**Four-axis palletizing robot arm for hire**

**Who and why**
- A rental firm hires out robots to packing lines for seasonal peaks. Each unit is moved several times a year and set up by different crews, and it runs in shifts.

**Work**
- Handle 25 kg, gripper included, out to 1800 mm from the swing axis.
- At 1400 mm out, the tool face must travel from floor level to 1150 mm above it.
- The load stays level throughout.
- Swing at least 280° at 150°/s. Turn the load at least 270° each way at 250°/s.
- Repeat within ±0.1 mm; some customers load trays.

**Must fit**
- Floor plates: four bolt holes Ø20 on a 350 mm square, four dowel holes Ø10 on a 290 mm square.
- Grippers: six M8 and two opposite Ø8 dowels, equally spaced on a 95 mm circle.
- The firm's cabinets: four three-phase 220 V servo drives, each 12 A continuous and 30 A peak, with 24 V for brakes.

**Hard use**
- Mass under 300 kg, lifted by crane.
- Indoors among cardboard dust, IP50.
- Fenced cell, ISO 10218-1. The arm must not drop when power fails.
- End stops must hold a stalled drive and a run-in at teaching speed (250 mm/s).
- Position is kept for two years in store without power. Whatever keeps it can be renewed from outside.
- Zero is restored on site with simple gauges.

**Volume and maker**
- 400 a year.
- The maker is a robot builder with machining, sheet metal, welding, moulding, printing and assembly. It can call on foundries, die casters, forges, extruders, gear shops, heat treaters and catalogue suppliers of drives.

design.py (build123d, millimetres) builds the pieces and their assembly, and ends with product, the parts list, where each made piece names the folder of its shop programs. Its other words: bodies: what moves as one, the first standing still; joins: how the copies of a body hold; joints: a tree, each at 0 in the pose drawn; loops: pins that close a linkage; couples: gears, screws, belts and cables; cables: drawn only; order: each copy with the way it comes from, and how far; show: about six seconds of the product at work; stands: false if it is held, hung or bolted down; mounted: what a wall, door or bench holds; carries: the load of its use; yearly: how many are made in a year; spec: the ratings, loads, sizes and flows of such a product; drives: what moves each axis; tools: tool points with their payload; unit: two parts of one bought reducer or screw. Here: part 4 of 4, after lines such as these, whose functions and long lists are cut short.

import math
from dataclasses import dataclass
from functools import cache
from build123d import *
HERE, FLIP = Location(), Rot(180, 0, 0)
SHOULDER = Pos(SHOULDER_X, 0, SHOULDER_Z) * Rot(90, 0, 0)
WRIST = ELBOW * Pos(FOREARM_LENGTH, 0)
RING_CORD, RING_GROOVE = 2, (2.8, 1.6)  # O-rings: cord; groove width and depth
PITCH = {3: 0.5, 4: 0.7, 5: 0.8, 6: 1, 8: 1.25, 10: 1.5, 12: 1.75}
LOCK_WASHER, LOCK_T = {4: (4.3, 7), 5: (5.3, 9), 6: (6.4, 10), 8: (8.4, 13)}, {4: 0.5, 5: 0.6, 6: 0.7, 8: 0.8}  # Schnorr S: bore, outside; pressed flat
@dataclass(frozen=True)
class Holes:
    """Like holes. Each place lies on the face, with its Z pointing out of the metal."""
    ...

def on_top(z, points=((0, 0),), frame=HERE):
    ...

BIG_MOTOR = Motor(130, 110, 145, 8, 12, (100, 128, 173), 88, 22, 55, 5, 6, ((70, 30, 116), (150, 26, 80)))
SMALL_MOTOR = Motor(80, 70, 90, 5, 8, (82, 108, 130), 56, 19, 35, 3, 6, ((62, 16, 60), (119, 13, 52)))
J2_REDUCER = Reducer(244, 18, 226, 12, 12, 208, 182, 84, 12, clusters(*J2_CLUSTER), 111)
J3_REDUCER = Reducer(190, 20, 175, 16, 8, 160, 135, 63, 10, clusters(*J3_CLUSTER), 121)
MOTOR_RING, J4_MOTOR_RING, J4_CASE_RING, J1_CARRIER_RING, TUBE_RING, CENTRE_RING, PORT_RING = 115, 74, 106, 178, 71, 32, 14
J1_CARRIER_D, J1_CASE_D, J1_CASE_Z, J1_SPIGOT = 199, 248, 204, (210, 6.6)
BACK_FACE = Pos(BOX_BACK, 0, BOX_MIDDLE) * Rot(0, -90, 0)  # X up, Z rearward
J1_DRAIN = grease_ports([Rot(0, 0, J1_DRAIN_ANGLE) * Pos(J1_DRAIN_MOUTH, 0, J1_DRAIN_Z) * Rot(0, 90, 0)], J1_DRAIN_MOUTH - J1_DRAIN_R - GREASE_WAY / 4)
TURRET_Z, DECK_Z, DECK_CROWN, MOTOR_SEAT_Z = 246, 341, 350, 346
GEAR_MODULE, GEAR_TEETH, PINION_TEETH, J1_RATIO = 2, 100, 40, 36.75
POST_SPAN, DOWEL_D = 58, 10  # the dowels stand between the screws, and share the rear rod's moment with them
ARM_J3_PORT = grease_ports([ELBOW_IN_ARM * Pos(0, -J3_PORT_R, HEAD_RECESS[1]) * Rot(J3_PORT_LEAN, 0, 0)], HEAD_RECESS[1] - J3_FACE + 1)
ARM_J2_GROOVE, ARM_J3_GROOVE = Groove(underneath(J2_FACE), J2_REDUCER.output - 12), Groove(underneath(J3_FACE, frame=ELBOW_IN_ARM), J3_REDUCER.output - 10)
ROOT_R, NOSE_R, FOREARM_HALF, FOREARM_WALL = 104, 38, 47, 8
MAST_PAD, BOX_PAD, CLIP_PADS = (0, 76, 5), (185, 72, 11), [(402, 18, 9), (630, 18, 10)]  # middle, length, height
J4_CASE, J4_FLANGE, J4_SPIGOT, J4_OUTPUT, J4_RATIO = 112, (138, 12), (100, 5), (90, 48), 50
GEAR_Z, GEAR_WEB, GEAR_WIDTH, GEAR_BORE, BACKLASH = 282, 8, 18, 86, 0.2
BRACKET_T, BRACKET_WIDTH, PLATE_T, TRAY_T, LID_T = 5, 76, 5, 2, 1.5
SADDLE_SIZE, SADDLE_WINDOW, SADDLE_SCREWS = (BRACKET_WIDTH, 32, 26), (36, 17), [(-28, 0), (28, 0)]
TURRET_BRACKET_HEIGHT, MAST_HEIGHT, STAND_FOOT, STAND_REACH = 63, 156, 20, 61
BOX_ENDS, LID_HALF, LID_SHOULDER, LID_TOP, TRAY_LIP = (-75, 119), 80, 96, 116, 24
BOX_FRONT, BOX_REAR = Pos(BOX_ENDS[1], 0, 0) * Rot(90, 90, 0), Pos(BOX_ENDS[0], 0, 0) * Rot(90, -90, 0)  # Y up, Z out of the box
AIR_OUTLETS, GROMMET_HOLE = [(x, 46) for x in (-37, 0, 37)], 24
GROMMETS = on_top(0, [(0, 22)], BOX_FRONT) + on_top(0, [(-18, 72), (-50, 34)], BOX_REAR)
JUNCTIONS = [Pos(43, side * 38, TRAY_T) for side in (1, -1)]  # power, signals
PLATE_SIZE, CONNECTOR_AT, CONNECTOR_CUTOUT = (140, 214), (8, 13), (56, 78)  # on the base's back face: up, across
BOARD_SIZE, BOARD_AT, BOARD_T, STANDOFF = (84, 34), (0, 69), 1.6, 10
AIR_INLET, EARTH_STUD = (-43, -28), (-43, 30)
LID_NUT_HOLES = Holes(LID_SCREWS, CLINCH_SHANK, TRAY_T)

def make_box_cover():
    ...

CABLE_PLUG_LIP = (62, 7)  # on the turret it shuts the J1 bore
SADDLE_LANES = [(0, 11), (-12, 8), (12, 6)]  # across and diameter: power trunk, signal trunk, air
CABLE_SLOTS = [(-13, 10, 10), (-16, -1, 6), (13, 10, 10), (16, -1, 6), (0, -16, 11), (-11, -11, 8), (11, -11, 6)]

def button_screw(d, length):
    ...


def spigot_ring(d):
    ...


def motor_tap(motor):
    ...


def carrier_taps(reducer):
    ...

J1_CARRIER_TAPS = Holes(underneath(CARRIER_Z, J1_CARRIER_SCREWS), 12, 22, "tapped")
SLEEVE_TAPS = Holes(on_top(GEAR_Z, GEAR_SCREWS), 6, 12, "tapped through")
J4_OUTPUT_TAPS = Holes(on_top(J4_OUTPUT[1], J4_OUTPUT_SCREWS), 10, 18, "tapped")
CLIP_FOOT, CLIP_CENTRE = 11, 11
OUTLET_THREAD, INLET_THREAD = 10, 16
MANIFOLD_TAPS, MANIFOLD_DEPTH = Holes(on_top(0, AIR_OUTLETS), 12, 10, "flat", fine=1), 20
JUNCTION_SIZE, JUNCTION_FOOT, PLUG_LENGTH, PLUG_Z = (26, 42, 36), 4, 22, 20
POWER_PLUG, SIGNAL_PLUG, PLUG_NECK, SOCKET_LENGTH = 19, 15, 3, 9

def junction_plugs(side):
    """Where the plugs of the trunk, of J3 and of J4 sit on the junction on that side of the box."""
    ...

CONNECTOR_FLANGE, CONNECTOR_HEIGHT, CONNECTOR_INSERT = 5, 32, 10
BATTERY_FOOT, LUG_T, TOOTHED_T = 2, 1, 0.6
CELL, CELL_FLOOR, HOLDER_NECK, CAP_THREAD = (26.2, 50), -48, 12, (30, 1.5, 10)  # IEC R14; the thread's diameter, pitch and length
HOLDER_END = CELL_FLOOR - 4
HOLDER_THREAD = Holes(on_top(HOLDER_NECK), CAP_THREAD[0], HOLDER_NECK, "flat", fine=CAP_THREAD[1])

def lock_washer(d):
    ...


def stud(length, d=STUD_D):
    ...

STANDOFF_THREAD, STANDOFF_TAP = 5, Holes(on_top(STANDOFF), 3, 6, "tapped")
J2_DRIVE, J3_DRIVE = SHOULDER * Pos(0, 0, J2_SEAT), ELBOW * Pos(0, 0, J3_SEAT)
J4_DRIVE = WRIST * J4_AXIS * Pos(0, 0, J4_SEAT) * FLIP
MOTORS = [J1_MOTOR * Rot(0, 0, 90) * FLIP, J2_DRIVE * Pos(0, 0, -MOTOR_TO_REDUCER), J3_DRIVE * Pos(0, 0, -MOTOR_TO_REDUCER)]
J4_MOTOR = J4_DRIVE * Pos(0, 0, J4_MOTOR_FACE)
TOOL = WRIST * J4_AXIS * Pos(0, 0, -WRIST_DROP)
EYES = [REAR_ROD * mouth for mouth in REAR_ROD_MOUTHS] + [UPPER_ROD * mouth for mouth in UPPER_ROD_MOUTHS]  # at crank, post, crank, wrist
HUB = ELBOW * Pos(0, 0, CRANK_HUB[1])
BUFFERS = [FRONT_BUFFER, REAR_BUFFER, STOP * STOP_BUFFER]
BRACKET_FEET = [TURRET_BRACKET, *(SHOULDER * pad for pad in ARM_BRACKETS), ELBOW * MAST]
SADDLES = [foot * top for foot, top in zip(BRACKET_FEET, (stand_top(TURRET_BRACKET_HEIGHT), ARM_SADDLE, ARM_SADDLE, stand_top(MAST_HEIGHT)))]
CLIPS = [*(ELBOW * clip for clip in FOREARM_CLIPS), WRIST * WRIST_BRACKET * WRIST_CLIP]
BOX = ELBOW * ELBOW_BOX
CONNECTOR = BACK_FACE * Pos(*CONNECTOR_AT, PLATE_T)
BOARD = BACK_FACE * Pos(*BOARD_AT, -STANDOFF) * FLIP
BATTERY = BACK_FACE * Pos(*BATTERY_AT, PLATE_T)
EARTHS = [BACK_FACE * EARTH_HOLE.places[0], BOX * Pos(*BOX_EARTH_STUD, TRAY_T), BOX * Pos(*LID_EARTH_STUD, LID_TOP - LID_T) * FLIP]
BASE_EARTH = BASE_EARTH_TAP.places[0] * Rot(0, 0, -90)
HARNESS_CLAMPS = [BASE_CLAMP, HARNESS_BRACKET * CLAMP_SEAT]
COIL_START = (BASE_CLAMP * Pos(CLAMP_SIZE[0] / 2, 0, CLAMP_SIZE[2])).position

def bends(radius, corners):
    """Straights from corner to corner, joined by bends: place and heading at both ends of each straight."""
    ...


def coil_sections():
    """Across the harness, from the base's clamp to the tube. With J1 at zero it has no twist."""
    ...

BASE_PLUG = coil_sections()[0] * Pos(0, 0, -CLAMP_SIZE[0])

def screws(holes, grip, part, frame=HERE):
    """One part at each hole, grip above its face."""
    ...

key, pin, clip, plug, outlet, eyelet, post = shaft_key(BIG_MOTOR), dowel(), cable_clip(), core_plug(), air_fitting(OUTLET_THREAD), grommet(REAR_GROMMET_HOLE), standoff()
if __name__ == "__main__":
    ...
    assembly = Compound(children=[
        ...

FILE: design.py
        *[BOX * place * eyelet for place in GROMMETS[1:]],  # Rear grommet
        BOX * make_box_cover(),  # Box cover-1
        EARTHS[2] * Pos(0, 0, -LID_T) * stud(12),  # Cover stud-1
        *screws(LID_NUT_HOLES, LID_T, lock_washer(4), BOX),  # Lid lock washer
        *screws(LID_NUT_HOLES, LID_T + LOCK_T[4], button_screw(4, 8), BOX),  # Lid screw
    ])


# ================================================================ Product
def one(*names):
    return [f"{name}-1" for name in names]


def of(name, first, last=None):
    return [f"{name}-{k}" for k in range(first, (last or first) + 1)]


def point(frame, x=0, y=0, z=0):
    return [round(v, 3) for v in (frame * Pos(x, y, z)).position]


def heading(frame, x=0, y=0, z=1):
    return [round(v, 4) for v in ((frame * Pos(x, y, z)).position - frame.position).normalized()]


def threads(*patterns):
    return [{"male": False, "d": holes.d, "pitch": holes.pitch, "from": point(place), "to": point(place, z=-holes.depth)} for holes in patterns for place in holes.places]


def male(d, pitch, length):
    return [{"male": True, "d": d, "pitch": pitch, "from": [0, 0, 0], "to": [0, 0, -length]}]


def coupling(d, place=HERE, male=False):
    """The thread between a trunk's plug and its socket."""
    return [{"male": male, "d": d - 3, "pitch": 1, "from": point(place, z=PLUG_NECK), "to": point(place, z=SOCKET_LENGTH)}]


def made(name, material, finish, **more):
    return {name: {"folder": name.lower().replace(" ", "_"), "material": material, "finish": finish, **more}}


def unit(catalogue, parts, material="steel"):
    """The parts of one bought unit: name, finish, grams, tapped holes."""
    return {name: {"bought": catalogue, "material": material, "finish": finish, "grams": grams, **({"threads": threads(*taps)} if taps else {})} for name, finish, grams, *taps in parts}


RED, BLACK, AMBER = "#d8141e paint", "#252527 paint", "#e07818 rubber"
# Base and turret are EN-GJL-250, and the links, which a stop may strike, EN-GJS-500-7.
# The foundry treats the A356 castings to T6, and 42CrMo4 comes quenched and tempered
IRON, CAST_ALLOY, ALLOY, PIN_STEEL, GEAR_STEEL, SHEET = "cast iron", "aluminium A356", "aluminium 6061-T6", "alloy steel 42CrMo4", "case-hardening steel 16MnCr5", "steel DC01"
DUCTILE, PLATE, HARD_PLATE = "ductile iron", "structural steel S355", "wear steel 450 HB"

pieces = {
    **made("Base", IRON, BLACK), **made("Turret", IRON, RED),
    **made("Lower arm", CAST_ALLOY, RED), **made("Forearm", CAST_ALLOY, RED), **made("Wrist", CAST_ALLOY, RED),
    **made("Post", DUCTILE, BLACK), **made("Crank", DUCTILE, BLACK), **made("Rear rod", DUCTILE, BLACK), **made("Upper rod", DUCTILE, BLACK),
    **made("Centre gear", GEAR_STEEL, "steel"), **made("Pinion", GEAR_STEEL, "steel"), **made("Cable tube", "steel C45", "blackened steel"),
    **made("Rod pin", PIN_STEEL, "blackened steel"), **made("Wrist rod pin", PIN_STEEL, "blackened steel"),
    **made("Crank shaft", PIN_STEEL, "blackened steel"), **made("Wrist pin", PIN_STEEL, "steel"), **made("Tool flange", "steel C45", "blackened steel"),
    **{name: piece for kind in ("Rod spacer", "Rod sleeve", "Crank spacer", "Crank sleeve", "Wrist spacer", "Pin washer", "Shaft washer") for name, piece in made(kind, "steel C45", "steel").items()},
    **{name: piece for kind in ("Rod cap", "Crank cap", "Wrist cap", "Saddle", "Stop bracket") for name, piece in made(kind, ALLOY, BLACK).items()},
    **{name: piece for kind in ("Connector plate", "Turret bracket", "Arm bracket", "Mast", "Wrist bracket", "Harness bracket") for name, piece in made(kind, PLATE, BLACK).items()},
    **made("Bottom cover", SHEET, BLACK), **made("Box tray", SHEET, BLACK), **made("Box cover", SHEET, BLACK),
    **made("Rating plate", "aluminium 5052-H32", "#55575a paint"), **made("Battery board", "FR4", "green"),
    **made("Buffer", "rubber NBR", AMBER), **made("Buffer plate", PLATE, "blackened steel"), **made("J1 stop", PIN_STEEL, "blackened steel"),
    **{name: piece for kind in ("J1 buffer", "Cable plug", "Saddle liner") for name, piece in made(kind, "rubber NBR", "black rubber").items()},
    **made("J2 cluster plate", HARD_PLATE, "blackened steel"), **made("J3 cluster plate", HARD_PLATE, "blackened steel"),
    **unit("AC servo motor, 130 frame, 220 V 12 A 3 kW, 11.5 N m to 2500 rpm, 28.7 N m peak, 3000 rpm at most, with 24 V brake and 17-bit absolute encoder",
           [("Stator", BLACK, 4900), ("Brake", BLACK, 1500), ("Encoder", BLACK, 400), ("Rotor", "steel", 2000, motor_tap(BIG_MOTOR))]),
    **unit("AC servo motor, 80 frame, 220 V 750 W 2.39 N m, 7.2 N m peak, 3000 rpm, with 24 V brake and 17-bit absolute encoder",
           [("J4 stator", BLACK, 1700), ("J4 brake", BLACK, 650), ("J4 encoder", BLACK, 120), ("J4 rotor", "steel", 680, motor_tap(SMALL_MOTOR))]),
    **unit("hollow cycloidal reducer RV-100C, 36.75:1, 980 N m, with an O-ring groove in its spigot",
           [("J1 case", "steel", 6700), ("J1 carrier", "blackened steel", 11000, J1_CARRIER_TAPS), ("J1 input sleeve", "steel", 1800, SLEEVE_TAPS)]),
    **unit("cycloidal reducer RV-110E, 111:1, 1078 N m, with an O-ring groove in its spigot",
           [("J2 case", "blackened steel", 4600), ("J2 carrier", "blackened steel", 12200, carrier_taps(J2_REDUCER)), ("J2 input gear", "steel", 600)]),
    **unit("cycloidal reducer RV-40E, 121:1, 412 N m, with an O-ring groove in its spigot",
           [("J3 case", "blackened steel", 2900), ("J3 carrier", "blackened steel", 5850, carrier_taps(J3_REDUCER)), ("J3 input gear", "steel", 550)]),
    **unit("strain wave reducer, size 32, 50:1, 76 N m, with crossed-roller output bearing",
           [("J4 case", "blackened steel", 1700), ("J4 flexspline", "steel", 1050, J4_OUTPUT_TAPS), ("J4 wave generator", "steel", 450)]),
    **unit("ball bearing 6816, 80 x 100 x 10", [("Sleeve bearing inner", "steel", 60), ("Sleeve bearing outer", "steel", 90)]),
    **unit("cylindrical roller bearing NJ205, 25 x 52 x 15", [("Crank bearing inner", "steel", 45), ("Crank bearing outer", "steel", 95)]),
    **unit("sealed ball bearing 6205-2RS, 25 x 52 x 15", [("Wrist bearing inner", "steel", 45), ("Wrist bearing outer", "steel", 85)]),
    **unit("shim ring DIN 988, 42 x 52 x 0.5", [("Wrist shim", "steel", 3)]),
    **unit("toothed lock washer DIN 6797 A 5.3", [("Earth washer", "zinc steel", 0.3)]),
    **{f"{use} lock washer": {"bought": f"serrated lock washer Schnorr S {d}", "material": "spring steel", "finish": "blackened steel", "grams": grams}
       for d, grams, uses in ((4, 0.1, ("Lid",)), (5, 0.2, ("Cover", "Buffer")), (6, 0.3, ("Shaft", "Pin", "Generator", "Tray")), (8, 0.5, ("Bracket",))) for use in uses},
    **unit("half of a block clamp for 50 mm, DIN 3015 type", [("Clamp half", "black plastic", 45)], "PA6"),
    **unit("end bush for a 50 bore", [("Tube bush", "black plastic", 6)], "PA6"),
    **unit("modular heavy-duty connector, 500 V: 6 contacts of 40 A, 16 of 16 A, 24 for signals, and a leading earth", [("Connector housing", "dark grey paint", 380), ("Connector hood", "dark grey paint", 460)], "aluminium"),
    **unit("radial shaft seal 60 x 75 x 8", [("Tube seal", "black rubber", 18)], "rubber NBR"),
    **unit("radial shaft seal 25 x 35 x 7", [("Rod seal", "black rubber", 5)], "rubber NBR"),
    **unit("radial shaft seal 32 x 45 x 7", [("Crank seal", "black rubber", 8)], "rubber NBR"),
    **unit("hardened diamond locating pin, shank 8 r6 x 10, head 7.96 x 10 with lands of 2", [("Diamond pin", "steel", 6)]),
    **unit("parallel key DIN 6885 A 6 x 6 x 32", [("Key", "steel", 9)]),
    **unit("parallel key DIN 6885 A 6 x 6 x 20", [("J4 key", "steel", 5)]),
    **unit("rubber blanking plug for a 40 hole", [("Core plug", "#d8141e rubber", 6)], "rubber EPDM"),
    **unit("open grommet for a 24 hole", [("Grommet", "black rubber", 2)], "rubber EPDM"),
    **unit("open grommet for a 32 hole", [("Rear grommet", "black rubber", 3)], "rubber EPDM"),
    **unit("screw-down cable clip 15", [("Cable clip", "black plastic", 6)], "PA6"),
    **{name: {"bought": catalogue, "material": "zinc", "finish": "nickel", "grams": grams, "threads": thread} for name, catalogue, grams, thread in (
        ("Power junction", "screened IP67 Y junction for servo power, 630 V 16 A: one keyed socket of 12 poles, two keyed plugs of 6", 130, coupling(POWER_PLUG, junction_plugs(1)[0], True)),
        ("Signal junction", "screened IP67 Y junction for signals: one keyed socket of 17 poles, two keyed plugs of 6 and a capped socket of 5", 108, coupling(SIGNAL_PLUG, junction_plugs(-1)[0], True)),
        ("Power trunk plug", "screened IP67 keyed plug of 12 poles, 630 V 16 A, with knurled ring M16x1", 20, coupling(POWER_PLUG)),
        ("Signal trunk plug", "screened IP67 keyed plug of 17 poles, with knurled ring M12x1", 12, coupling(SIGNAL_PLUG)))},
    **unit("lithium cell ER26500 (size C), 3.6 V 8.5 Ah", [("Battery pack", "grey plastic", 52)]),
    **unit("closed panel-mount holder for one C cell, with keyed lead", [("Battery holder", "black plastic", 22, HOLDER_THREAD)], "PA6"),
    "Battery cap": {"bought": "screw cap M30x1.5 of the cell holder, with contact spring", "material": "PA6", "finish": "black plastic", "grams": 10, "threads": male(*CAP_THREAD)},
    **unit("ring terminal M5", [("Earth lug", "tin", 1)], "copper"),
    "Grease plug": {"bought": "taper screw plug DIN 906 M10x1", "material": "steel", "finish": "nickel", "grams": 4, "threads": male(10, 1, 8)},
    "Standoff": {"bought": "hexagon spacer M3 x 10, male and female", "material": "brass", "finish": "nickel", "grams": 2, "threads": male(3, PITCH[3], STANDOFF_THREAD) + threads(STANDOFF_TAP)},
    "Air inlet": {"bought": "push-in bulkhead union 6 mm, M12x1", "material": "brass", "finish": "nickel", "grams": 28, "threads": male(12, 1, INLET_THREAD)},
    "Air outlet": {"bought": "self-closing push-in fitting 6 mm, M12x1, with thread sealant", "material": "brass", "finish": "nickel", "grams": 24, "threads": male(12, 1, OUTLET_THREAD)},
    "Air nut": {"bought": "lock nut M12x1", "material": "brass", "finish": "nickel", "grams": 6, "threads": threads(Holes(on_top(5), 12, 5, fine=1))},
    "Air manifold": {"bought": "air manifold, 6 mm inlet, three M12x1 outlets", "material": "aluminium", "finish": "aluminium", "grams": 80, "threads": threads(MANIFOLD_TAPS)},
    **{name: {"bought": f"ORING {bore:g}x{RING_CORD}"} for name, bore in (
        ("J1 carrier ring", J1_CARRIER_RING), ("Tube ring", TUBE_RING), ("J1 case ring", spigot_ring(J1_SPIGOT[0])), ("Motor ring", MOTOR_RING),
        ("J2 case ring", spigot_ring(J2_REDUCER.body)), ("J2 carrier ring", ARM_J2_GROOVE.bore), ("J3 case ring", spigot_ring(J3_REDUCER.body)), ("J3 carrier ring", ARM_J3_GROOVE.bore),
        ("Centre ring", CENTRE_RING), ("Port ring", PORT_RING), ("J4 case ring", J4_CASE_RING), ("J4 motor ring", J4_MOTOR_RING), ("Flange ring", CENTRE_RING))},
    # Cap screws are of class 12.9, and every screw but the earth screw goes in with threadlocker.
    **{name: {"bought": standard, "finish": "nickel" if "screw" in name else "steel"} for standard, names in {
        "BEARING 6004": ["Rod bearing inner", "Rod bearing outer"],
        f"ISO2338 {DOWEL_D}x20": ["Dowel"], "CLINCH M4": ["Tray nut"], "STUD M5x12": ["Tray stud", "Cover stud"], "STUD M5x15": ["Plate stud"], "ISO7040 M5": ["Earth nut"], "ISO10642 M5x16": ["Wrist cap screw"],
        "ISO7380 M3x6": ["Small screw"], "ISO7380 M4x8": ["Lid screw", "Terminal screw"], "ISO7380 M5x10": ["Cover screw"],
        "ISO4762 M4x10": ["Rod cap screw", "Crank cap screw"], "ISO4762 M4x12": ["Pin screw"], "ISO4762 M4x16": ["Clip screw"],
        "ISO4762 M5x10": ["Connector screw", "Earth screw"], "ISO4762 M5x12": ["Plate screw", "Buffer screw", "Wrist bracket screw"], "ISO4762 M5x16": ["J4 motor screw", "Collar screw"], "ISO4762 M5x25": ["Saddle screw"],
        "ISO4762 M6x12": ["Tray screw"], "ISO4762 M6x16": ["Gear screw", "Shaft screw", "Pin end screw"], "ISO4762 M6x20": ["Generator screw"], "ISO4762 M6x25": ["J4 case screw"], "ISO4762 M6x30": ["Input screw"], "ISO4762 M6x70": ["Clamp screw"],
        "ISO4762 M8x18": ["Bracket screw"], "ISO4762 M8x25": ["Motor screw", "Crank shaft screw"], "ISO4762 M8x30": ["Stop screw"], "ISO4762 M8x35": ["J3 case screw"], "ISO4762 M8x40": ["Post screw"],
        "ISO4762 M10x25": ["Flange screw"], "ISO4762 M10x35": ["J1 stop screw"], "ISO4762 M10x50": ["Carrier screw"], "ISO4762 M10x60": ["J1 case screw"],
        "ISO4762 M12x40": ["J1 carrier screw", "J2 case screw"], "ISO4762 M12x50": ["J2 carrier screw"],
    }.items() for name in names},
}


def motor_fixed(k):
    return of("Stator", k) + of("Brake", k) + of("Encoder", k) + of("Motor ring", k) + of("Motor screw", 4 * k - 3, 4 * k)


def pin_side(k):
    """What stays with the pin of rod eye k."""
    pin = of("Rod pin", k) + of("Pin screw", 4 * k - 3, 4 * k) if k < 4 else one("Wrist rod pin") + of("Collar screw", 1, 4)
    return pin + of("Rod bearing inner", 2 * k - 1, 2 * k) + of("Rod spacer", k) + of("Pin washer", k) + of("Pin lock washer", k) + of("Pin end screw", k)


def eye_side(k):
    return of("Rod seal", k) + of("Rod bearing outer", 2 * k - 1, 2 * k) + of("Rod sleeve", k) + of("Rod cap", k) + of("Rod cap screw", 4 * k - 3, 4 * k)


def buffer_set(k):
    return of("Buffer", k) + of("Buffer plate", k) + of("Buffer lock washer", 2 * k - 1, 2 * k) + of("Buffer screw", 2 * k - 1, 2 * k)


def saddle_set(k):
    return of("Bracket lock washer", 2 * k - 1, 2 * k) + of("Bracket screw", 2 * k - 1, 2 * k) + of("Saddle", k) + of("Saddle liner", k) + of("Saddle screw", 2 * k - 1, 2 * k)


bodies = {
    "base": one("Base"),
    "turret": one("Turret", "J1 case", "J1 case ring", "Sleeve bearing outer", "Tube seal", "J2 case", "J2 case ring", "Post", "Turret bracket") + of("J1 case screw", 1, 16) + of("J2 case screw", 1, 12)
    + motor_fixed(1) + motor_fixed(2) + one("Grease plug") + of("Grease plug", 3) + of("Post screw", 1, 4) + of("Dowel", 1, 2) + pin_side(2) + buffer_set(1) + buffer_set(2) + saddle_set(1)
    + one("Harness bracket") + of("Bracket lock washer", 9, 10) + of("Bracket screw", 9, 10) + of("Cable plug", 2) + of("Clamp half", 3, 4) + of("Clamp screw", 3, 4),
    "centre gear": one("J1 input sleeve", "Centre gear", "Sleeve bearing inner") + of("Gear screw", 1, 6),
    "J1 rotor": one("Rotor", "Key", "Pinion") + of("Shaft washer", 4) + of("Shaft lock washer", 4) + of("Shaft screw", 4),
    "J2 rotor": of("Rotor", 2) + of("Key", 2) + one("J2 input gear", "Input screw"),
    "lower arm": one("Lower arm", "J2 carrier", "J2 carrier ring", "J3 carrier", "J3 carrier ring", "Crank shaft", "Crank spacer", "Shaft washer", "Shaft lock washer", "Shaft screw") + of("Diamond pin", 2, 3)
    + of("J2 carrier screw", 1, 12) + of("Carrier screw", 1, 9) + of("J2 cluster plate", 1, 3) + of("J3 cluster plate", 1, 3) + of("Centre ring", 1, 2) + of("Port ring", 2)
    + of("Grease plug", 4, 5) + of("Core plug", 1, 3) + of("Crank shaft screw", 1, 6) + of("Crank bearing inner", 1, 2) + of("Arm bracket", 1, 2) + saddle_set(2) + saddle_set(3),
    "J3 rotor": of("Rotor", 3) + of("Key", 3) + one("J3 input gear") + of("Input screw", 2),
    "forearm": one("Forearm", "J3 case", "J3 case ring", "Wrist pin", "Stop bracket", "Mast", "Box tray", "Tray stud", "Box cover", "Cover stud", "Power junction", "Signal junction", "Air manifold") + of("J3 case screw", 1, 16) + motor_fixed(3)
    + of("Grease plug", 6) + of("Core plug", 4, 6) + one("Wrist spacer") + of("Wrist bearing inner", 1, 2) + of("Shaft washer", 2, 3) + of("Shaft lock washer", 2, 3) + of("Shaft screw", 2, 3) + of("Stop screw", 1, 2) + buffer_set(3)
    + saddle_set(4) + of("Cable clip", 1, 2) + of("Clip screw", 1, 4) + of("Tray lock washer", 1, 4) + of("Tray screw", 1, 4) + of("Tray nut", 1, 8) + of("Terminal screw", 1, 4) + of("Lid lock washer", 1, 4) + of("Lid screw", 1, 4)
    + of("Earth lug", 2, 3) + of("Earth nut", 2, 3) + of("Air outlet", 1, 3) + of("Grommet", 1) + of("Rear grommet", 1, 2) + one("Power trunk plug", "Signal trunk plug"),
    "wrist": one("Wrist", "J4 case", "J4 case ring", "J4 stator", "J4 brake", "J4 encoder", "J4 motor ring", "Wrist bracket") + of("Wrist bearing outer", 1, 2) + of("Wrist shim", 1, 2) + of("Wrist cap", 1, 2)
    + of("Wrist cap screw", 1, 8) + of("J4 case screw", 1, 12) + of("J4 motor screw", 1, 4) + pin_side(4) + of("Wrist bracket screw", 1, 2) + of("Cable clip", 3) + of("Clip screw", 5, 6),
    "J4 rotor": one("J4 rotor", "J4 key", "J4 wave generator", "Generator lock washer", "Generator screw"),
    "flange": one("Tool flange", "J4 flexspline", "Flange ring") + of("Flange screw", 1, 8),
    "crank": one("Crank", "Crank seal", "Crank sleeve", "Crank cap") + of("Crank bearing outer", 1, 2) + of("Crank cap screw", 1, 6) + pin_side(1) + pin_side(3),
    "rear rod": one("Rear rod") + eye_side(1) + eye_side(2),
    "upper rod": one("Upper rod") + eye_side(3) + eye_side(4),
}

RODS = one("Rear rod", "Rear rod", "Upper rod", "Upper rod")
pressed = [
    ("Cable tube-1", "Base-1"), ("Tube seal-1", "Turret-1"), ("Sleeve bearing inner-1", "J1 input sleeve-1"), ("Crank seal-1", "Crank-1"),
    ("Tube bush-1", "Cable tube-1"), ("Plate stud-1", "Connector plate-1"), ("Cover stud-1", "Box cover-1"),
    *((fastener, "Box tray-1") for fastener in of("Tray nut", 1, 8) + one("Tray stud")),
    *zip(of("Diamond pin", 1, 3) + of("Dowel", 1, 2), one("Base", "Lower arm", "Lower arm", "Turret", "Turret")),
    *zip(of("Core plug", 1, 6), one("Lower arm") * 3 + one("Forearm") * 3),
    *zip(of("Rod seal", 1, 4), RODS),
    *zip(of("Crank bearing outer", 1, 2), one("Crank") * 2),
    *((f"Rod bearing outer-{k + 1}", RODS[k // 2]) for k in range(8)),
]
clamped = [("Cable plug-1", "Clamp half-2"), ("Cable plug-2", "Clamp half-4"), *zip(of("Saddle liner", 1, 4), of("Saddle", 1, 4))]

UP, DOWN, NEAR, FAR, FRONT, BACK = [0, 0, 1], [0, 0, -1], [0, -1, 0], [0, 1, 0], [1, 0, 0], [-1, 0, 0]


def hinge(name, on, moves, frame, axis, **more):
    return {"name": name, "type": "hinge", "on": on, "moves": moves, "at": point(frame), "axis": axis, **more}


# The robot works behind a fence. Stops meet at J1 163 each way, J2 32 back and 78.5 forward, and with the forearm 28 above level.
# At long reach the controller eases J2's ramps, so that the tilt on J1's bearing stays under its 2450 N m.
# J2 counts forward, and J3 upward from square to the lower arm. The controller also keeps the forearm's angle from level, J3 less J2,
# between 62 down and 25 up, so J3 reaches its low end with J2 upright and its high end with J2 at 55 or more
joints = [
    hinge("J1", "base", "turret", Pos(0, 0, J1_CASE_Z), UP, range=[-160, 160]),
    hinge("J2", "turret", "lower arm", J2_DRIVE, FAR, range=[-30, 78]),
    hinge("J3", "lower arm", "forearm", J3_DRIVE, NEAR, range=[-62, 80], after={"J2": 55}),
    hinge("J4", "wrist", "flange", J4_DRIVE, UP, range=[-360, 360]),
    hinge("wrist pivot", "forearm", "wrist", WRIST, FAR),
    hinge("crank pivot", "lower arm", "crank", HUB, FAR),
    hinge("rear rod pivot", "turret", "rear rod", EYES[1], FAR),
    hinge("upper rod pivot", "crank", "upper rod", EYES[2], FAR),
    hinge("centre gear", "turret", "centre gear", Pos(0, 0, GEAR_Z), UP),
    hinge("J1 rotor", "turret", "J1 rotor", MOTORS[0], UP),
    hinge("J2 rotor", "turret", "J2 rotor", MOTORS[1], FAR),
    hinge("J3 rotor", "forearm", "J3 rotor", MOTORS[2], NEAR),
    hinge("J4 rotor", "wrist", "J4 rotor", J4_MOTOR, UP),
]


def put(copies, way=None, travel=60, **more):
    return {"put": copies, **({"from": way, "travel": travel} if way else {}), **more}


def in_turn(way, travel, *lots):
    return [put(copies, way, travel) for copies in lots]


def group(name, way, travel, *steps):
    return [{"group": name, "steps": list(steps)}, put([f"@{name}"], way, travel)]


def bearing(name, k):
    return of(f"{name} inner", k) + of(f"{name} outer", k)


def keyed_motor(k):
    return [put(of("Stator", k) + of("Brake", k) + of("Encoder", k) + of("Rotor", k)), put(of("Key", k), heading(MOTORS[k - 1], 1, 0, 0), 20)]


def cycloidal_drive(k):
    """Reducer and motor of J2 or J3 go into their casting from its two sides."""
    return [*group(f"J{k} reducer", NEAR, 130, put(one(f"J{k} case", f"J{k} carrier", f"J{k} input gear")), put(one(f"J{k} case ring"), FAR, 80)),
            put(of(f"J{k} case screw", 1, (J2_REDUCER, J3_REDUCER)[k - 2].bolts), NEAR),
            put(of("Motor ring", k), FAR, 20), *group(f"J{k} motor", FAR, 70, *keyed_motor(k)), put(of("Motor screw", 4 * k - 3, 4 * k), FAR, 170),
            put(of("Input screw", k - 1), NEAR, 130)]


def filled_eye(k):
    return in_turn(heading(EYES[k - 1]), 50, of("Rod seal", k), bearing("Rod bearing", 2 * k - 1), of("Rod spacer", k) + of("Rod sleeve", k), bearing("Rod bearing", 2 * k))


def closed_eye(k):
    return in_turn(heading(EYES[k - 1]), 30, of("Pin washer", k), of("Pin lock washer", k), of("Pin end screw", k), of("Rod cap", k), of("Rod cap screw", 4 * k - 3, 4 * k))


def mounted_buffer(k):
    way = heading(BUFFERS[k - 1])
    return [*group(f"buffer {k}", way, 25, put(of("Buffer plate", k)), put(of("Buffer", k), way, 10)), *in_turn(way, 25, of("Buffer lock washer", 2 * k - 1, 2 * k), of("Buffer screw", 2 * k - 1, 2 * k))]


def cable_stand(name, k):
    return [*in_turn(heading(BRACKET_FEET[k - 1]), 30, name, of("Bracket lock washer", 2 * k - 1, 2 * k), of("Bracket screw", 2 * k - 1, 2 * k)),
            *in_turn(heading(SADDLES[k - 1]), 35, of("Saddle liner", k), of("Saddle", k), of("Saddle screw", 2 * k - 1, 2 * k))]


def harness_clamp(k):
    return in_turn(heading(HARNESS_CLAMPS[k - 1]), 40, of("Cable plug", k), of("Clamp half", 2 * k))


SPINE_UP = heading(BOX)
# The robot is built on a stand that is open below, and the base is closed before the arms go on. It is lifted by eye bolts in turret and lower arm.
# All presses are made on the bench. The rods come last: with them on, the cover's near screws are reached with the forearm 20 degrees down.
order = [
    put(one("Base")), put(one("Cable tube"), UP, 40), put(one("Diamond pin", "J1 carrier ring", "Tube ring", "Port ring"), UP, 200),
    *group("J1 stop", UP, 30, put(one("J1 stop")), put(one("J1 buffer"), UP, 25)), put(of("J1 stop screw", 1, 2), UP, 40),
    put(one("Rating plate"), NEAR, 20), put(of("Grease plug", 2), heading(J1_DRAIN.places[0]), 20),
    *group("turret", UP, 200,
           put(one("Turret")), put(of("Dowel", 1, 2), NEAR, 20), put(one("Tube seal"), DOWN, 100),
           *group("J1 reducer", DOWN, 90, put(one("J1 case", "J1 carrier", "J1 input sleeve")), *in_turn(UP, 80, one("J1 case ring"), one("Centre gear"), of("Gear screw", 1, 6), bearing("Sleeve bearing", 1))),
           put(of("J1 case screw", 1, 16), DOWN, 80)),
    put(of("J1 carrier screw", 1, 9) + one("Tube bush"), DOWN, 200), *in_turn(DOWN, 200, of("Earth lug", 4), one("Earth washer"), one("Earth screw")),
    *group("turret clamp", UP, 200, put(one("Harness bracket")), put(of("Clamp half", 3), FRONT, 20), *harness_clamp(2), put(of("Clamp screw", 3, 4), FRONT, 75)),
    *in_turn(UP, 30, of("Bracket lock washer", 9, 10), of("Bracket screw", 9, 10)),
    {"group": "base clamp", "steps": [put(one("Clamp half")), *harness_clamp(1)]}, put(["@base clamp"], path=[[0, 0, -12], [-135, 0, 0]]), put(of("Clamp screw", 1, 2), DOWN, 160),
    *group("connector plate", BACK, 70,
           put(one("Connector plate")), put(one("Plate stud"), BACK, 20), put(of("Standoff", 1, 4), FRONT, 20),
           *in_turn(FRONT, 25, one("Battery board", "Earth lug"), of("Small screw", 1, 4) + one("Earth nut")),
           *in_turn(BACK, 70, one("Battery holder"), of("Small screw", 5, 6) + one("Battery pack"), one("Battery cap")),
           put(one("Air inlet"), BACK, 20), put(one("Air nut"), FRONT, 20), *in_turn(BACK, 120, one("Connector housing", "Connector hood"), of("Connector screw", 1, 4))),
    put(of("Plate screw", 1, 6), BACK, 30), *in_turn(DOWN, 30, one("Bottom cover"), of("Cover lock washer", 1, 6), of("Cover screw", 1, 6)),
    put(one("Motor ring"), UP, 20), *group("J1 motor", UP, 90, *keyed_motor(1), *in_turn(DOWN, 70, one("Pinion"), of("Shaft washer", 4), of("Shaft lock washer", 4), of("Shaft screw", 4))),
    put(of("Motor screw", 1, 4) + one("Grease plug"), UP, 170),
    *cycloidal_drive(2), put(of("Grease plug", 3), FAR, 20),
    *group("lower arm", NEAR, 90, put(one("Lower arm")),
           put(of("Diamond pin", 2, 3) + of("Core plug", 1, 3) + one("J2 carrier ring", "J3 carrier ring") + of("Centre ring", 1, 2) + of("Port ring", 2), FAR)),
    *in_turn(NEAR, 90, of("J2 cluster plate", 1, 3), of("J2 carrier screw", 1, 12) + of("Grease plug", 4)),
    *group("forearm", FAR, 60, put(one("Forearm")), put(of("Core plug", 4, 6), FAR, 20), put(of("Grease plug", 6), BACK, 20), *cycloidal_drive(3)),
    *in_turn(NEAR, 110, of("J3 cluster plate", 1, 3), of("Carrier screw", 1, 9)), put(of("Grease plug", 5), heading(SHOULDER * ARM_J3_PORT.places[0]), 70),
    *in_turn(NEAR, 90, one("Crank shaft"), of("Crank shaft screw", 1, 6)),

    *group("wrist", FRONT, 120,
           put(one("Wrist")), *in_turn(DOWN, 50, one("J4 case ring"), one("J4 case", "J4 flexspline", "J4 wave generator"), of("J4 case screw", 1, 12)),
           put(one("J4 motor ring"), UP, 240), *group("J4 motor", UP, 260, put(one("J4 stator", "J4 brake", "J4 encoder", "J4 rotor")), put(one("J4 key"), FRONT, 20)),
           put(of("J4 motor screw", 1, 4), UP, 240), *in_turn(DOWN, 70, one("Generator lock washer"), one("Generator screw")),
           *group("tool flange", DOWN, 70, put(one("Tool flange")), put(one("Flange ring"), UP, 20)), put(of("Flange screw", 1, 8), DOWN, 70),
           *in_turn(NEAR, 30, one("Wrist rod pin"), of("Collar screw", 1, 4))),
    put(one("Wrist pin"), NEAR, 190), put(one("Wrist spacer"), FAR, 60),
    *(step for k, way in ((1, NEAR), (2, FAR)) for step in in_turn(
        way, 60, bearing("Wrist bearing", k), of("Shaft washer", k + 1), of("Shaft lock washer", k + 1), of("Shaft screw", k + 1), of("Wrist shim", k), of("Wrist cap", k), of("Wrist cap screw", 4 * k - 3, 4 * k))),
    *in_turn(NEAR, 30, one("Stop bracket"), of("Stop screw", 1, 2)),
    *mounted_buffer(1), *mounted_buffer(2), *mounted_buffer(3),
    *cable_stand(one("Turret bracket"), 1), *cable_stand(of("Arm bracket", 1), 2), *cable_stand(of("Arm bracket", 2), 3), *cable_stand(one("Mast"), 4),
    *in_turn(FAR, 70, one("Wrist bracket"), of("Wrist bracket screw", 1, 2)), *in_turn(UP, 30, of("Cable clip", 3), of("Clip screw", 5, 6)),
    *in_turn(SPINE_UP, 30, of("Cable clip", 1, 2), of("Clip screw", 1, 4)),
    *group("tray", SPINE_UP, 130, put(one("Box tray")), put(of("Tray nut", 1, 4) + one("Tray stud"), heading(BOX * FLIP), 20), put(of("Tray nut", 5, 6), NEAR, 10), put(of("Tray nut", 7, 8), FAR, 10)),
    *in_turn(SPINE_UP, 130, of("Tray lock washer", 1, 4), of("Tray screw", 1, 4), one("Power junction", "Signal junction"), of("Terminal screw", 1, 4), of("Earth lug", 2), of("Earth nut", 2), one("Air manifold")),
    put(of("Air outlet", 1, 3) + of("Grommet", 1), heading(BOX * BOX_FRONT), 20), put(of("Rear grommet", 1, 2), heading(BOX * BOX_REAR), 15),
    put(one("Power trunk plug", "Signal trunk plug"), heading(BOX * BOX_REAR), 15),
    *group("box cover", SPINE_UP, 130, put(one("Box cover")), put(one("Cover stud"), SPINE_UP, 20), *in_turn(heading(EARTHS[2]), 20, of("Earth lug", 3), of("Earth nut", 3))),
    *in_turn(FAR, 30, of("Lid lock washer", 1, 2), of("Lid screw", 1, 2)), *in_turn(NEAR, 30, of("Lid lock washer", 3, 4), of("Lid screw", 3, 4)),
    *in_turn(NEAR, 50, one("Post"), of("Post screw", 1, 4)),
    # The crank's roller bearings turn their inner flanges toward the spacer, and so hold the crank both ways.
    *group("crank", NEAR, 70,
           put(one("Crank")), *in_turn(NEAR, 60, one("Crank seal"), bearing("Crank bearing", 1), one("Crank spacer", "Crank sleeve"), bearing("Crank bearing", 2)),
           *in_turn(NEAR, 100, of("Rod pin", 3), of("Pin screw", 9, 12)),
           *group("upper rod", FAR, 60, put(one("Upper rod")), *filled_eye(3), *filled_eye(4)), *closed_eye(3)),
    *in_turn(NEAR, 40, one("Shaft washer"), one("Shaft lock washer"), one("Shaft screw"), one("Crank cap"), of("Crank cap screw", 1, 6)), *closed_eye(4),
    *group("rear rod", BACK, 100, put(one("Rear rod")), *filled_eye(1), *filled_eye(2)),
    *in_turn(NEAR, 100, of("Rod pin", 1, 2), of("Pin screw", 1, 8)), *closed_eye(1), *closed_eye(2),
]


def stops_on(body, stops):
    return [[body, [round(v, 1) for v in at], [round(v, 3) for v in way]] for at, way in stops]


def run(body, radius, *corners):
    """A length of cable that stays with one body."""
    return stops_on(body, bends(radius, corners))


def cable(d, *runs, finish="black rubber"):
    return {"d": d, "finish": finish, "through": [stop for stops in runs for stop in stops]}


def insert(across, up, inward=0):
    """Behind the base connector's contacts."""
    return point(CONNECTOR, up, across, -CONNECTOR_INSERT - inward)


def riser(x, y, *start):
    """From the back of the base through its place in the base's clamp, round the coil, and into the tube."""
    lip, entry = (BASE_PLUG * Pos(x, y, z) for z in (-CABLE_PLUG_LIP[1], -CABLE_PLUG_LIP[1] - 18))
    _, across, up = entry.position - Vector(0, CONNECTOR_AT[1], COIL_START.Z - 5)
    lead = run("base", 20, *start, point(entry, z=-6), point(lip)) if start else run("base", 40, insert(across, up), insert(across, up, 16), point(entry, z=2), point(lip))
    return lead + stops_on("base", [(point(section, x, y), heading(section)) for section in coil_sections()])


def into_plug(frame, plug, *corners):
    """Corners (across, outward) in the plane of a motor's plug, and then the plug."""
    behind, _, reach = plug
    return [point(frame, across, -reach - out, -behind) for across, out in (*corners, (0, 0))]


def motor_cable(slot, height, *corners):
    x, y, d = slot
    return cable(d, riser(x, y), run("turret", 3.3 * d, (x, y, DECK_CROWN), (x, y, height), *corners))


def trunk(slot, lane, in_grommet, end, *start, **look):
    """Through the four saddles in its lane, with a free loop across J2 and J3, and into the elbow box."""
    (x, y, d), window = slot, SADDLE_WINDOW[1] / 2
    level, (across, up) = SADDLES[0].position.Z + window, in_grommet
    top, entry = MAST_PAD[2] + MAST_HEIGHT + window - BOX_PAD[2], BOX * GROMMETS[1]
    return cable(d, riser(x, y, *start),
                 run("turret", 35, (x, y, DECK_CROWN), (x, y, level + 17), (lane, -105, level), (lane, -130, level)),
                 run("turret", 45, (lane, -170, level), (lane, -280 + lane, level), (140, -300 + lane, level), (165, -310 + 1.2 * lane, level + 25)),
                 run("lower arm", 120, point(SADDLES[1], lane + 12, -160, 30), point(SADDLES[1], lane, -50, window), point(SADDLES[1], lane, 50, window),
                     point(SADDLES[2], lane, -50, window), point(SADDLES[2], lane, 35, window), point(SADDLES[2], lane, 60, window + 8)),
                 run("forearm", 110, point(SADDLES[3], lane, -240, -110), point(SADDLES[3], lane, -150, window), point(SADDLES[3], lane, -20, window)),
                 run("forearm", 35, point(SADDLES[3], lane, 0, window), point(BOX, lane - BOX_PAD[0], 18, top), point(BOX, lane - BOX_PAD[0], 18, 72 + lane),
                     point(entry, across, up, 14), point(entry, across, up, -22), point(BOX, end[0] - 22, *end[1:]), point(BOX, *end)), **look)


def junction_plug(k, which):
    """Where a cable leaves the power (0) or the signal (1) junction, in the box: the trunk (0), J3's (1) or J4's (2)."""
    return point(JUNCTIONS[k] * junction_plugs((1, -1)[k])[which], z=PLUG_LENGTH)


def elbow_cable(d, plug, height, forward, *inside):
    behind, _, reach = plug
    level, rise = 34 + height, ROOT_R + 35 + height
    return cable(d, run("forearm", 3.2 * d, *(point(BOX, *corner) for corner in inside), point(BOX, -48, 50, level), point(BOX, -112, 50, level),
                        *into_plug(MOTORS[2], plug, (forward, -reach - rise), (forward, 45), (0, 45))))


def wrist_cable(d, plug, lane, forward, start):
    clips, out = [clip * Pos(0, lane, CLIP_CENTRE) for clip in CLIPS], 3.2 * d
    return cable(d, run("forearm", 22, point(BOX, *start), point(BOX, start[0] + 13, *start[1:]), point(BOX * GROMMETS[0], lane, 0, -14), point(BOX * GROMMETS[0], lane)),
                 run("forearm", 30, point(BOX * GROMMETS[0], lane, 0, 4), point(BOX * GROMMETS[0], lane, 0, 25), point(clips[0], -30), point(clips[0], 30), point(clips[1], -30), point(clips[1], 26), point(clips[1], 32, 0, 30)),
                 run("wrist", 3.1 * d, point(clips[2], -33, 0, 28), point(clips[2], -24), point(clips[2], forward), *into_plug(J4_MOTOR, plug, (forward, out), (0, out))))


BATTERY_SOCKET, ENCODER_SOCKET, SOCKET_TOP = (-26, 0), (17, 0), BOARD_T + 7
AIR_LINE = BACK_FACE * Pos(*AIR_INLET, PLATE_T - INLET_THREAD)
POWER_JUNCTION = BOX * JUNCTIONS[0]

# 220 V three-phase, four servo drives: J1 and J2 take 12 A (30 A peak) in 1.5 mm2 cores; J3, held to its reducer's torque,
# and J4 take 4.2 A (13 A peak) in 0.75 mm2.
# 24 V 4 A, the drives' brake outputs: 0.8 A for each of J1 to J3 and 0.5 A for J4, a pair in each motor's power cable.
# 5 V 1 A, the drives' encoder inputs: 0.15 A each, with the serial pair in each encoder cable, which also reports the motor's heat.
# 3.6 V, the cell through the battery board's fuse: 0.1 mA for each encoder, joined to its cable at the connector; 2.4 years unpowered.
# The cell is changed from outside, in its closed holder, while the cabinet feeds the encoders.
# Earth: from the connector's leading contact a lead each to connector plate and base, and a core to each motor's frame;
# from the power junction a lead each to tray and cover. Every lug lies on bare metal.
# The stop buttons on cabinet and pendant open two contactors, which cut the drives and the brake supply.
# J3 and J4 share a power trunk and a signal trunk as far as their junctions in the elbow box, where every lead has a keyed plug
# that carries its screen on. The signal trunk has five more cores for a gripper's valves and sensors. Air, 6 bar, ends at the manifold.
# The cables are of torsion grade; a moulded plug or liner grips them in each clamp and saddle.
cables = [
    motor_cable(CABLE_SLOTS[0], 424, *into_plug(MOTORS[0], BIG_MOTOR.plugs[0], (-85, 45), (0, 45))),
    motor_cable(CABLE_SLOTS[1], 496, *into_plug(MOTORS[0], BIG_MOTOR.plugs[1], (-75, 35), (0, 35))),
    motor_cable(CABLE_SLOTS[2], 421, (30, 68, 421), (85, 72, 385), *into_plug(MOTORS[1], BIG_MOTOR.plugs[0], (-65, 48), (0, 48))),
    motor_cable(CABLE_SLOTS[3], 436, (34, 60, 436), (90, 66, 436), (100, 150, 410), *into_plug(MOTORS[1], BIG_MOTOR.plugs[1], (-55, 35), (0, 35))),
    trunk(CABLE_SLOTS[4], SADDLE_LANES[0][0], (-4.5, 0.8), junction_plug(0, 0)),
    trunk(CABLE_SLOTS[5], SADDLE_LANES[1][0], (3, -5.5), junction_plug(1, 0)),
    trunk(CABLE_SLOTS[6], SADDLE_LANES[2][0], (4.5, 4.5), (BOX_ENDS[1] - TRAY_T - MANIFOLD_DEPTH, 0, AIR_OUTLETS[1][1]), point(AIR_LINE), point(AIR_LINE, z=-28), finish="black plastic"),
    elbow_cable(10, BIG_MOTOR.plugs[0], -4, 82, junction_plug(0, 1), (-8, *junction_plug(0, 1)[1:])),
    elbow_cable(6, BIG_MOTOR.plugs[1], 5.5, 78, junction_plug(1, 1), (-20, *junction_plug(1, 1)[1:]), (-42, 0, 18)),
    wrist_cable(7, SMALL_MOTOR.plugs[0], 3.5, 62, junction_plug(0, 2)),
    wrist_cable(6, SMALL_MOTOR.plugs[1], -3.8, 42, junction_plug(1, 2)),
    cable(3, run("base", 11, point(BATTERY, z=HOLDER_END), point(BATTERY, z=HOLDER_END - 12), point(BATTERY, BATTERY_SOCKET[0], 0, HOLDER_END - 12), point(BOARD, *BATTERY_SOCKET, 49), point(BOARD, *BATTERY_SOCKET, SOCKET_TOP))),
    cable(4, run("base", 12, point(BOARD, *ENCODER_SOCKET, SOCKET_TOP), point(BOARD, *ENCODER_SOCKET, 30), insert(30, 5, 35), insert(30, 5))),
    cable(3, run("base", 12, point(EARTHS[0], 0, -13, LUG_T), point(EARTHS[0], 0, -13, 24), insert(23, -19, 19), insert(23, -19)), finish="green plastic"),
    cable(3, run("base", 12, point(BASE_EARTH, 0, -13, LUG_T), point(BASE_EARTH, 0, -13, 24), (-110, 56, 135), (-185, 56, 135), insert(23, 19, 25), insert(23, 19)), finish="green plastic"),
    cable(3, run("forearm", 10, point(EARTHS[1], 0, -13, LUG_T), point(EARTHS[1], 0, -13, PLUG_Z), point(POWER_JUNCTION, JUNCTION_SIZE[0] / 2, 9, PLUG_Z)), finish="green plastic"),
    cable(3, run("forearm", 12, point(EARTHS[2], 0, -13, LUG_T), point(EARTHS[2], 0, -13, 20), point(BOX, -30, 51, 95), point(BOX, -30, 51, 65), point(POWER_JUNCTION, 0, 13, 63), point(POWER_JUNCTION, 0, 13, JUNCTION_SIZE[2])), finish="green plastic"),
]

product = {
    "name": "Four-axis palletizing robot, 25 kg, 1800 mm",
    "yearly": 400,
    "pieces": pieces,
    "bodies": bodies,
    "joins": [*([a, b, "press"] for a, b in pressed), ["Rating plate-1", "Base-1", "glue"], *([grommet, "Box tray-1", "snap"] for grommet in of("Grommet", 1) + of("Rear grommet", 1, 2)),
              *([f"Buffer-{k}", f"Buffer plate-{k}", "overmould"] for k in (1, 2, 3)), ["J1 buffer-1", "J1 stop-1", "overmould"], *([a, b, "clamp"] for a, b in clamped)],
    "joints": joints,
    "loops": [{"between": ["rear rod", "crank"], "at": point(EYES[0]), "axis": FAR}, {"between": ["upper rod", "wrist"], "at": point(EYES[3]), "axis": FAR}],
    "couples": [
        {"follows": "centre gear", "drive": "J1", "ratio": -J1_RATIO, "between": one("J1 input sleeve", "J1 carrier"), "unit": True},
        {"follows": "J1 rotor", "drive": "centre gear", "ratio": -GEAR_TEETH / PINION_TEETH, "between": one("Pinion", "Centre gear")},
        {"follows": "J2 rotor", "drive": "J2", "ratio": J2_REDUCER.ratio, "between": one("J2 input gear", "J2 carrier"), "unit": True},
        {"follows": "J3 rotor", "drive": "J3", "ratio": -J3_REDUCER.ratio, "between": one("J3 input gear", "J3 carrier"), "unit": True},
        {"follows": "J4 rotor", "drive": "J4", "ratio": -J4_RATIO, "between": one("J4 wave generator", "J4 flexspline"), "unit": True},
    ],
    # Each rating is the lesser of the reducer's and the motor's times the ratio, at 70 to 85% efficiency.
    "drives": [
        {"joint": "J1", "by": ["Stator-1", "Rotor-1"], "rated": 845, "peak": 2110, "speed": 175, "brake": True},
        {"joint": "J2", "by": ["Stator-2", "Rotor-2"], "rated": 1078, "peak": 2695, "speed": 135, "brake": True},
        {"joint": "J3", "by": ["Stator-3", "Rotor-3"], "rated": 412, "peak": 1029, "speed": 123, "brake": True},
        {"joint": "J4", "by": ["J4 stator-1", "J4 rotor-1"], "rated": 76, "peak": 216, "speed": 300, "brake": True},
    ],
    "tools": [{"on": "Tool flange-1", "at": point(TOOL), "payload_kg": 25}],
    "carries": [{"on": ["Tool flange-1"], "newtons": 245}],
    "cables": cables,
    "order": order,
    "show": [
        {"move": {"J1": -50, "J2": 40, "J3": -5}, "seconds": 1.2},
        {"move": {"J2": 5, "J3": 15}, "seconds": 1},
        {"move": {"J1": 110, "J4": 180}, "seconds": 1.5},
        {"move": {"J2": 65, "J3": 45, "J4": 360}, "seconds": 1.2},
        {"move": {"J2": -15, "J3": -10}, "seconds": 1.2},
        {"move": {"J1": 0, "J2": 0, "J3": 0, "J4": 0}, "seconds": 1.4},
    ],
    "stands": False,
    "mounted": ["Base-1"],
    "spec": {"grams": 256000, "volts": 220, "ip": 50, "mates": [["Base-1", "holes 350"], ["Tool flange-1", "PCD 95"]]},
}
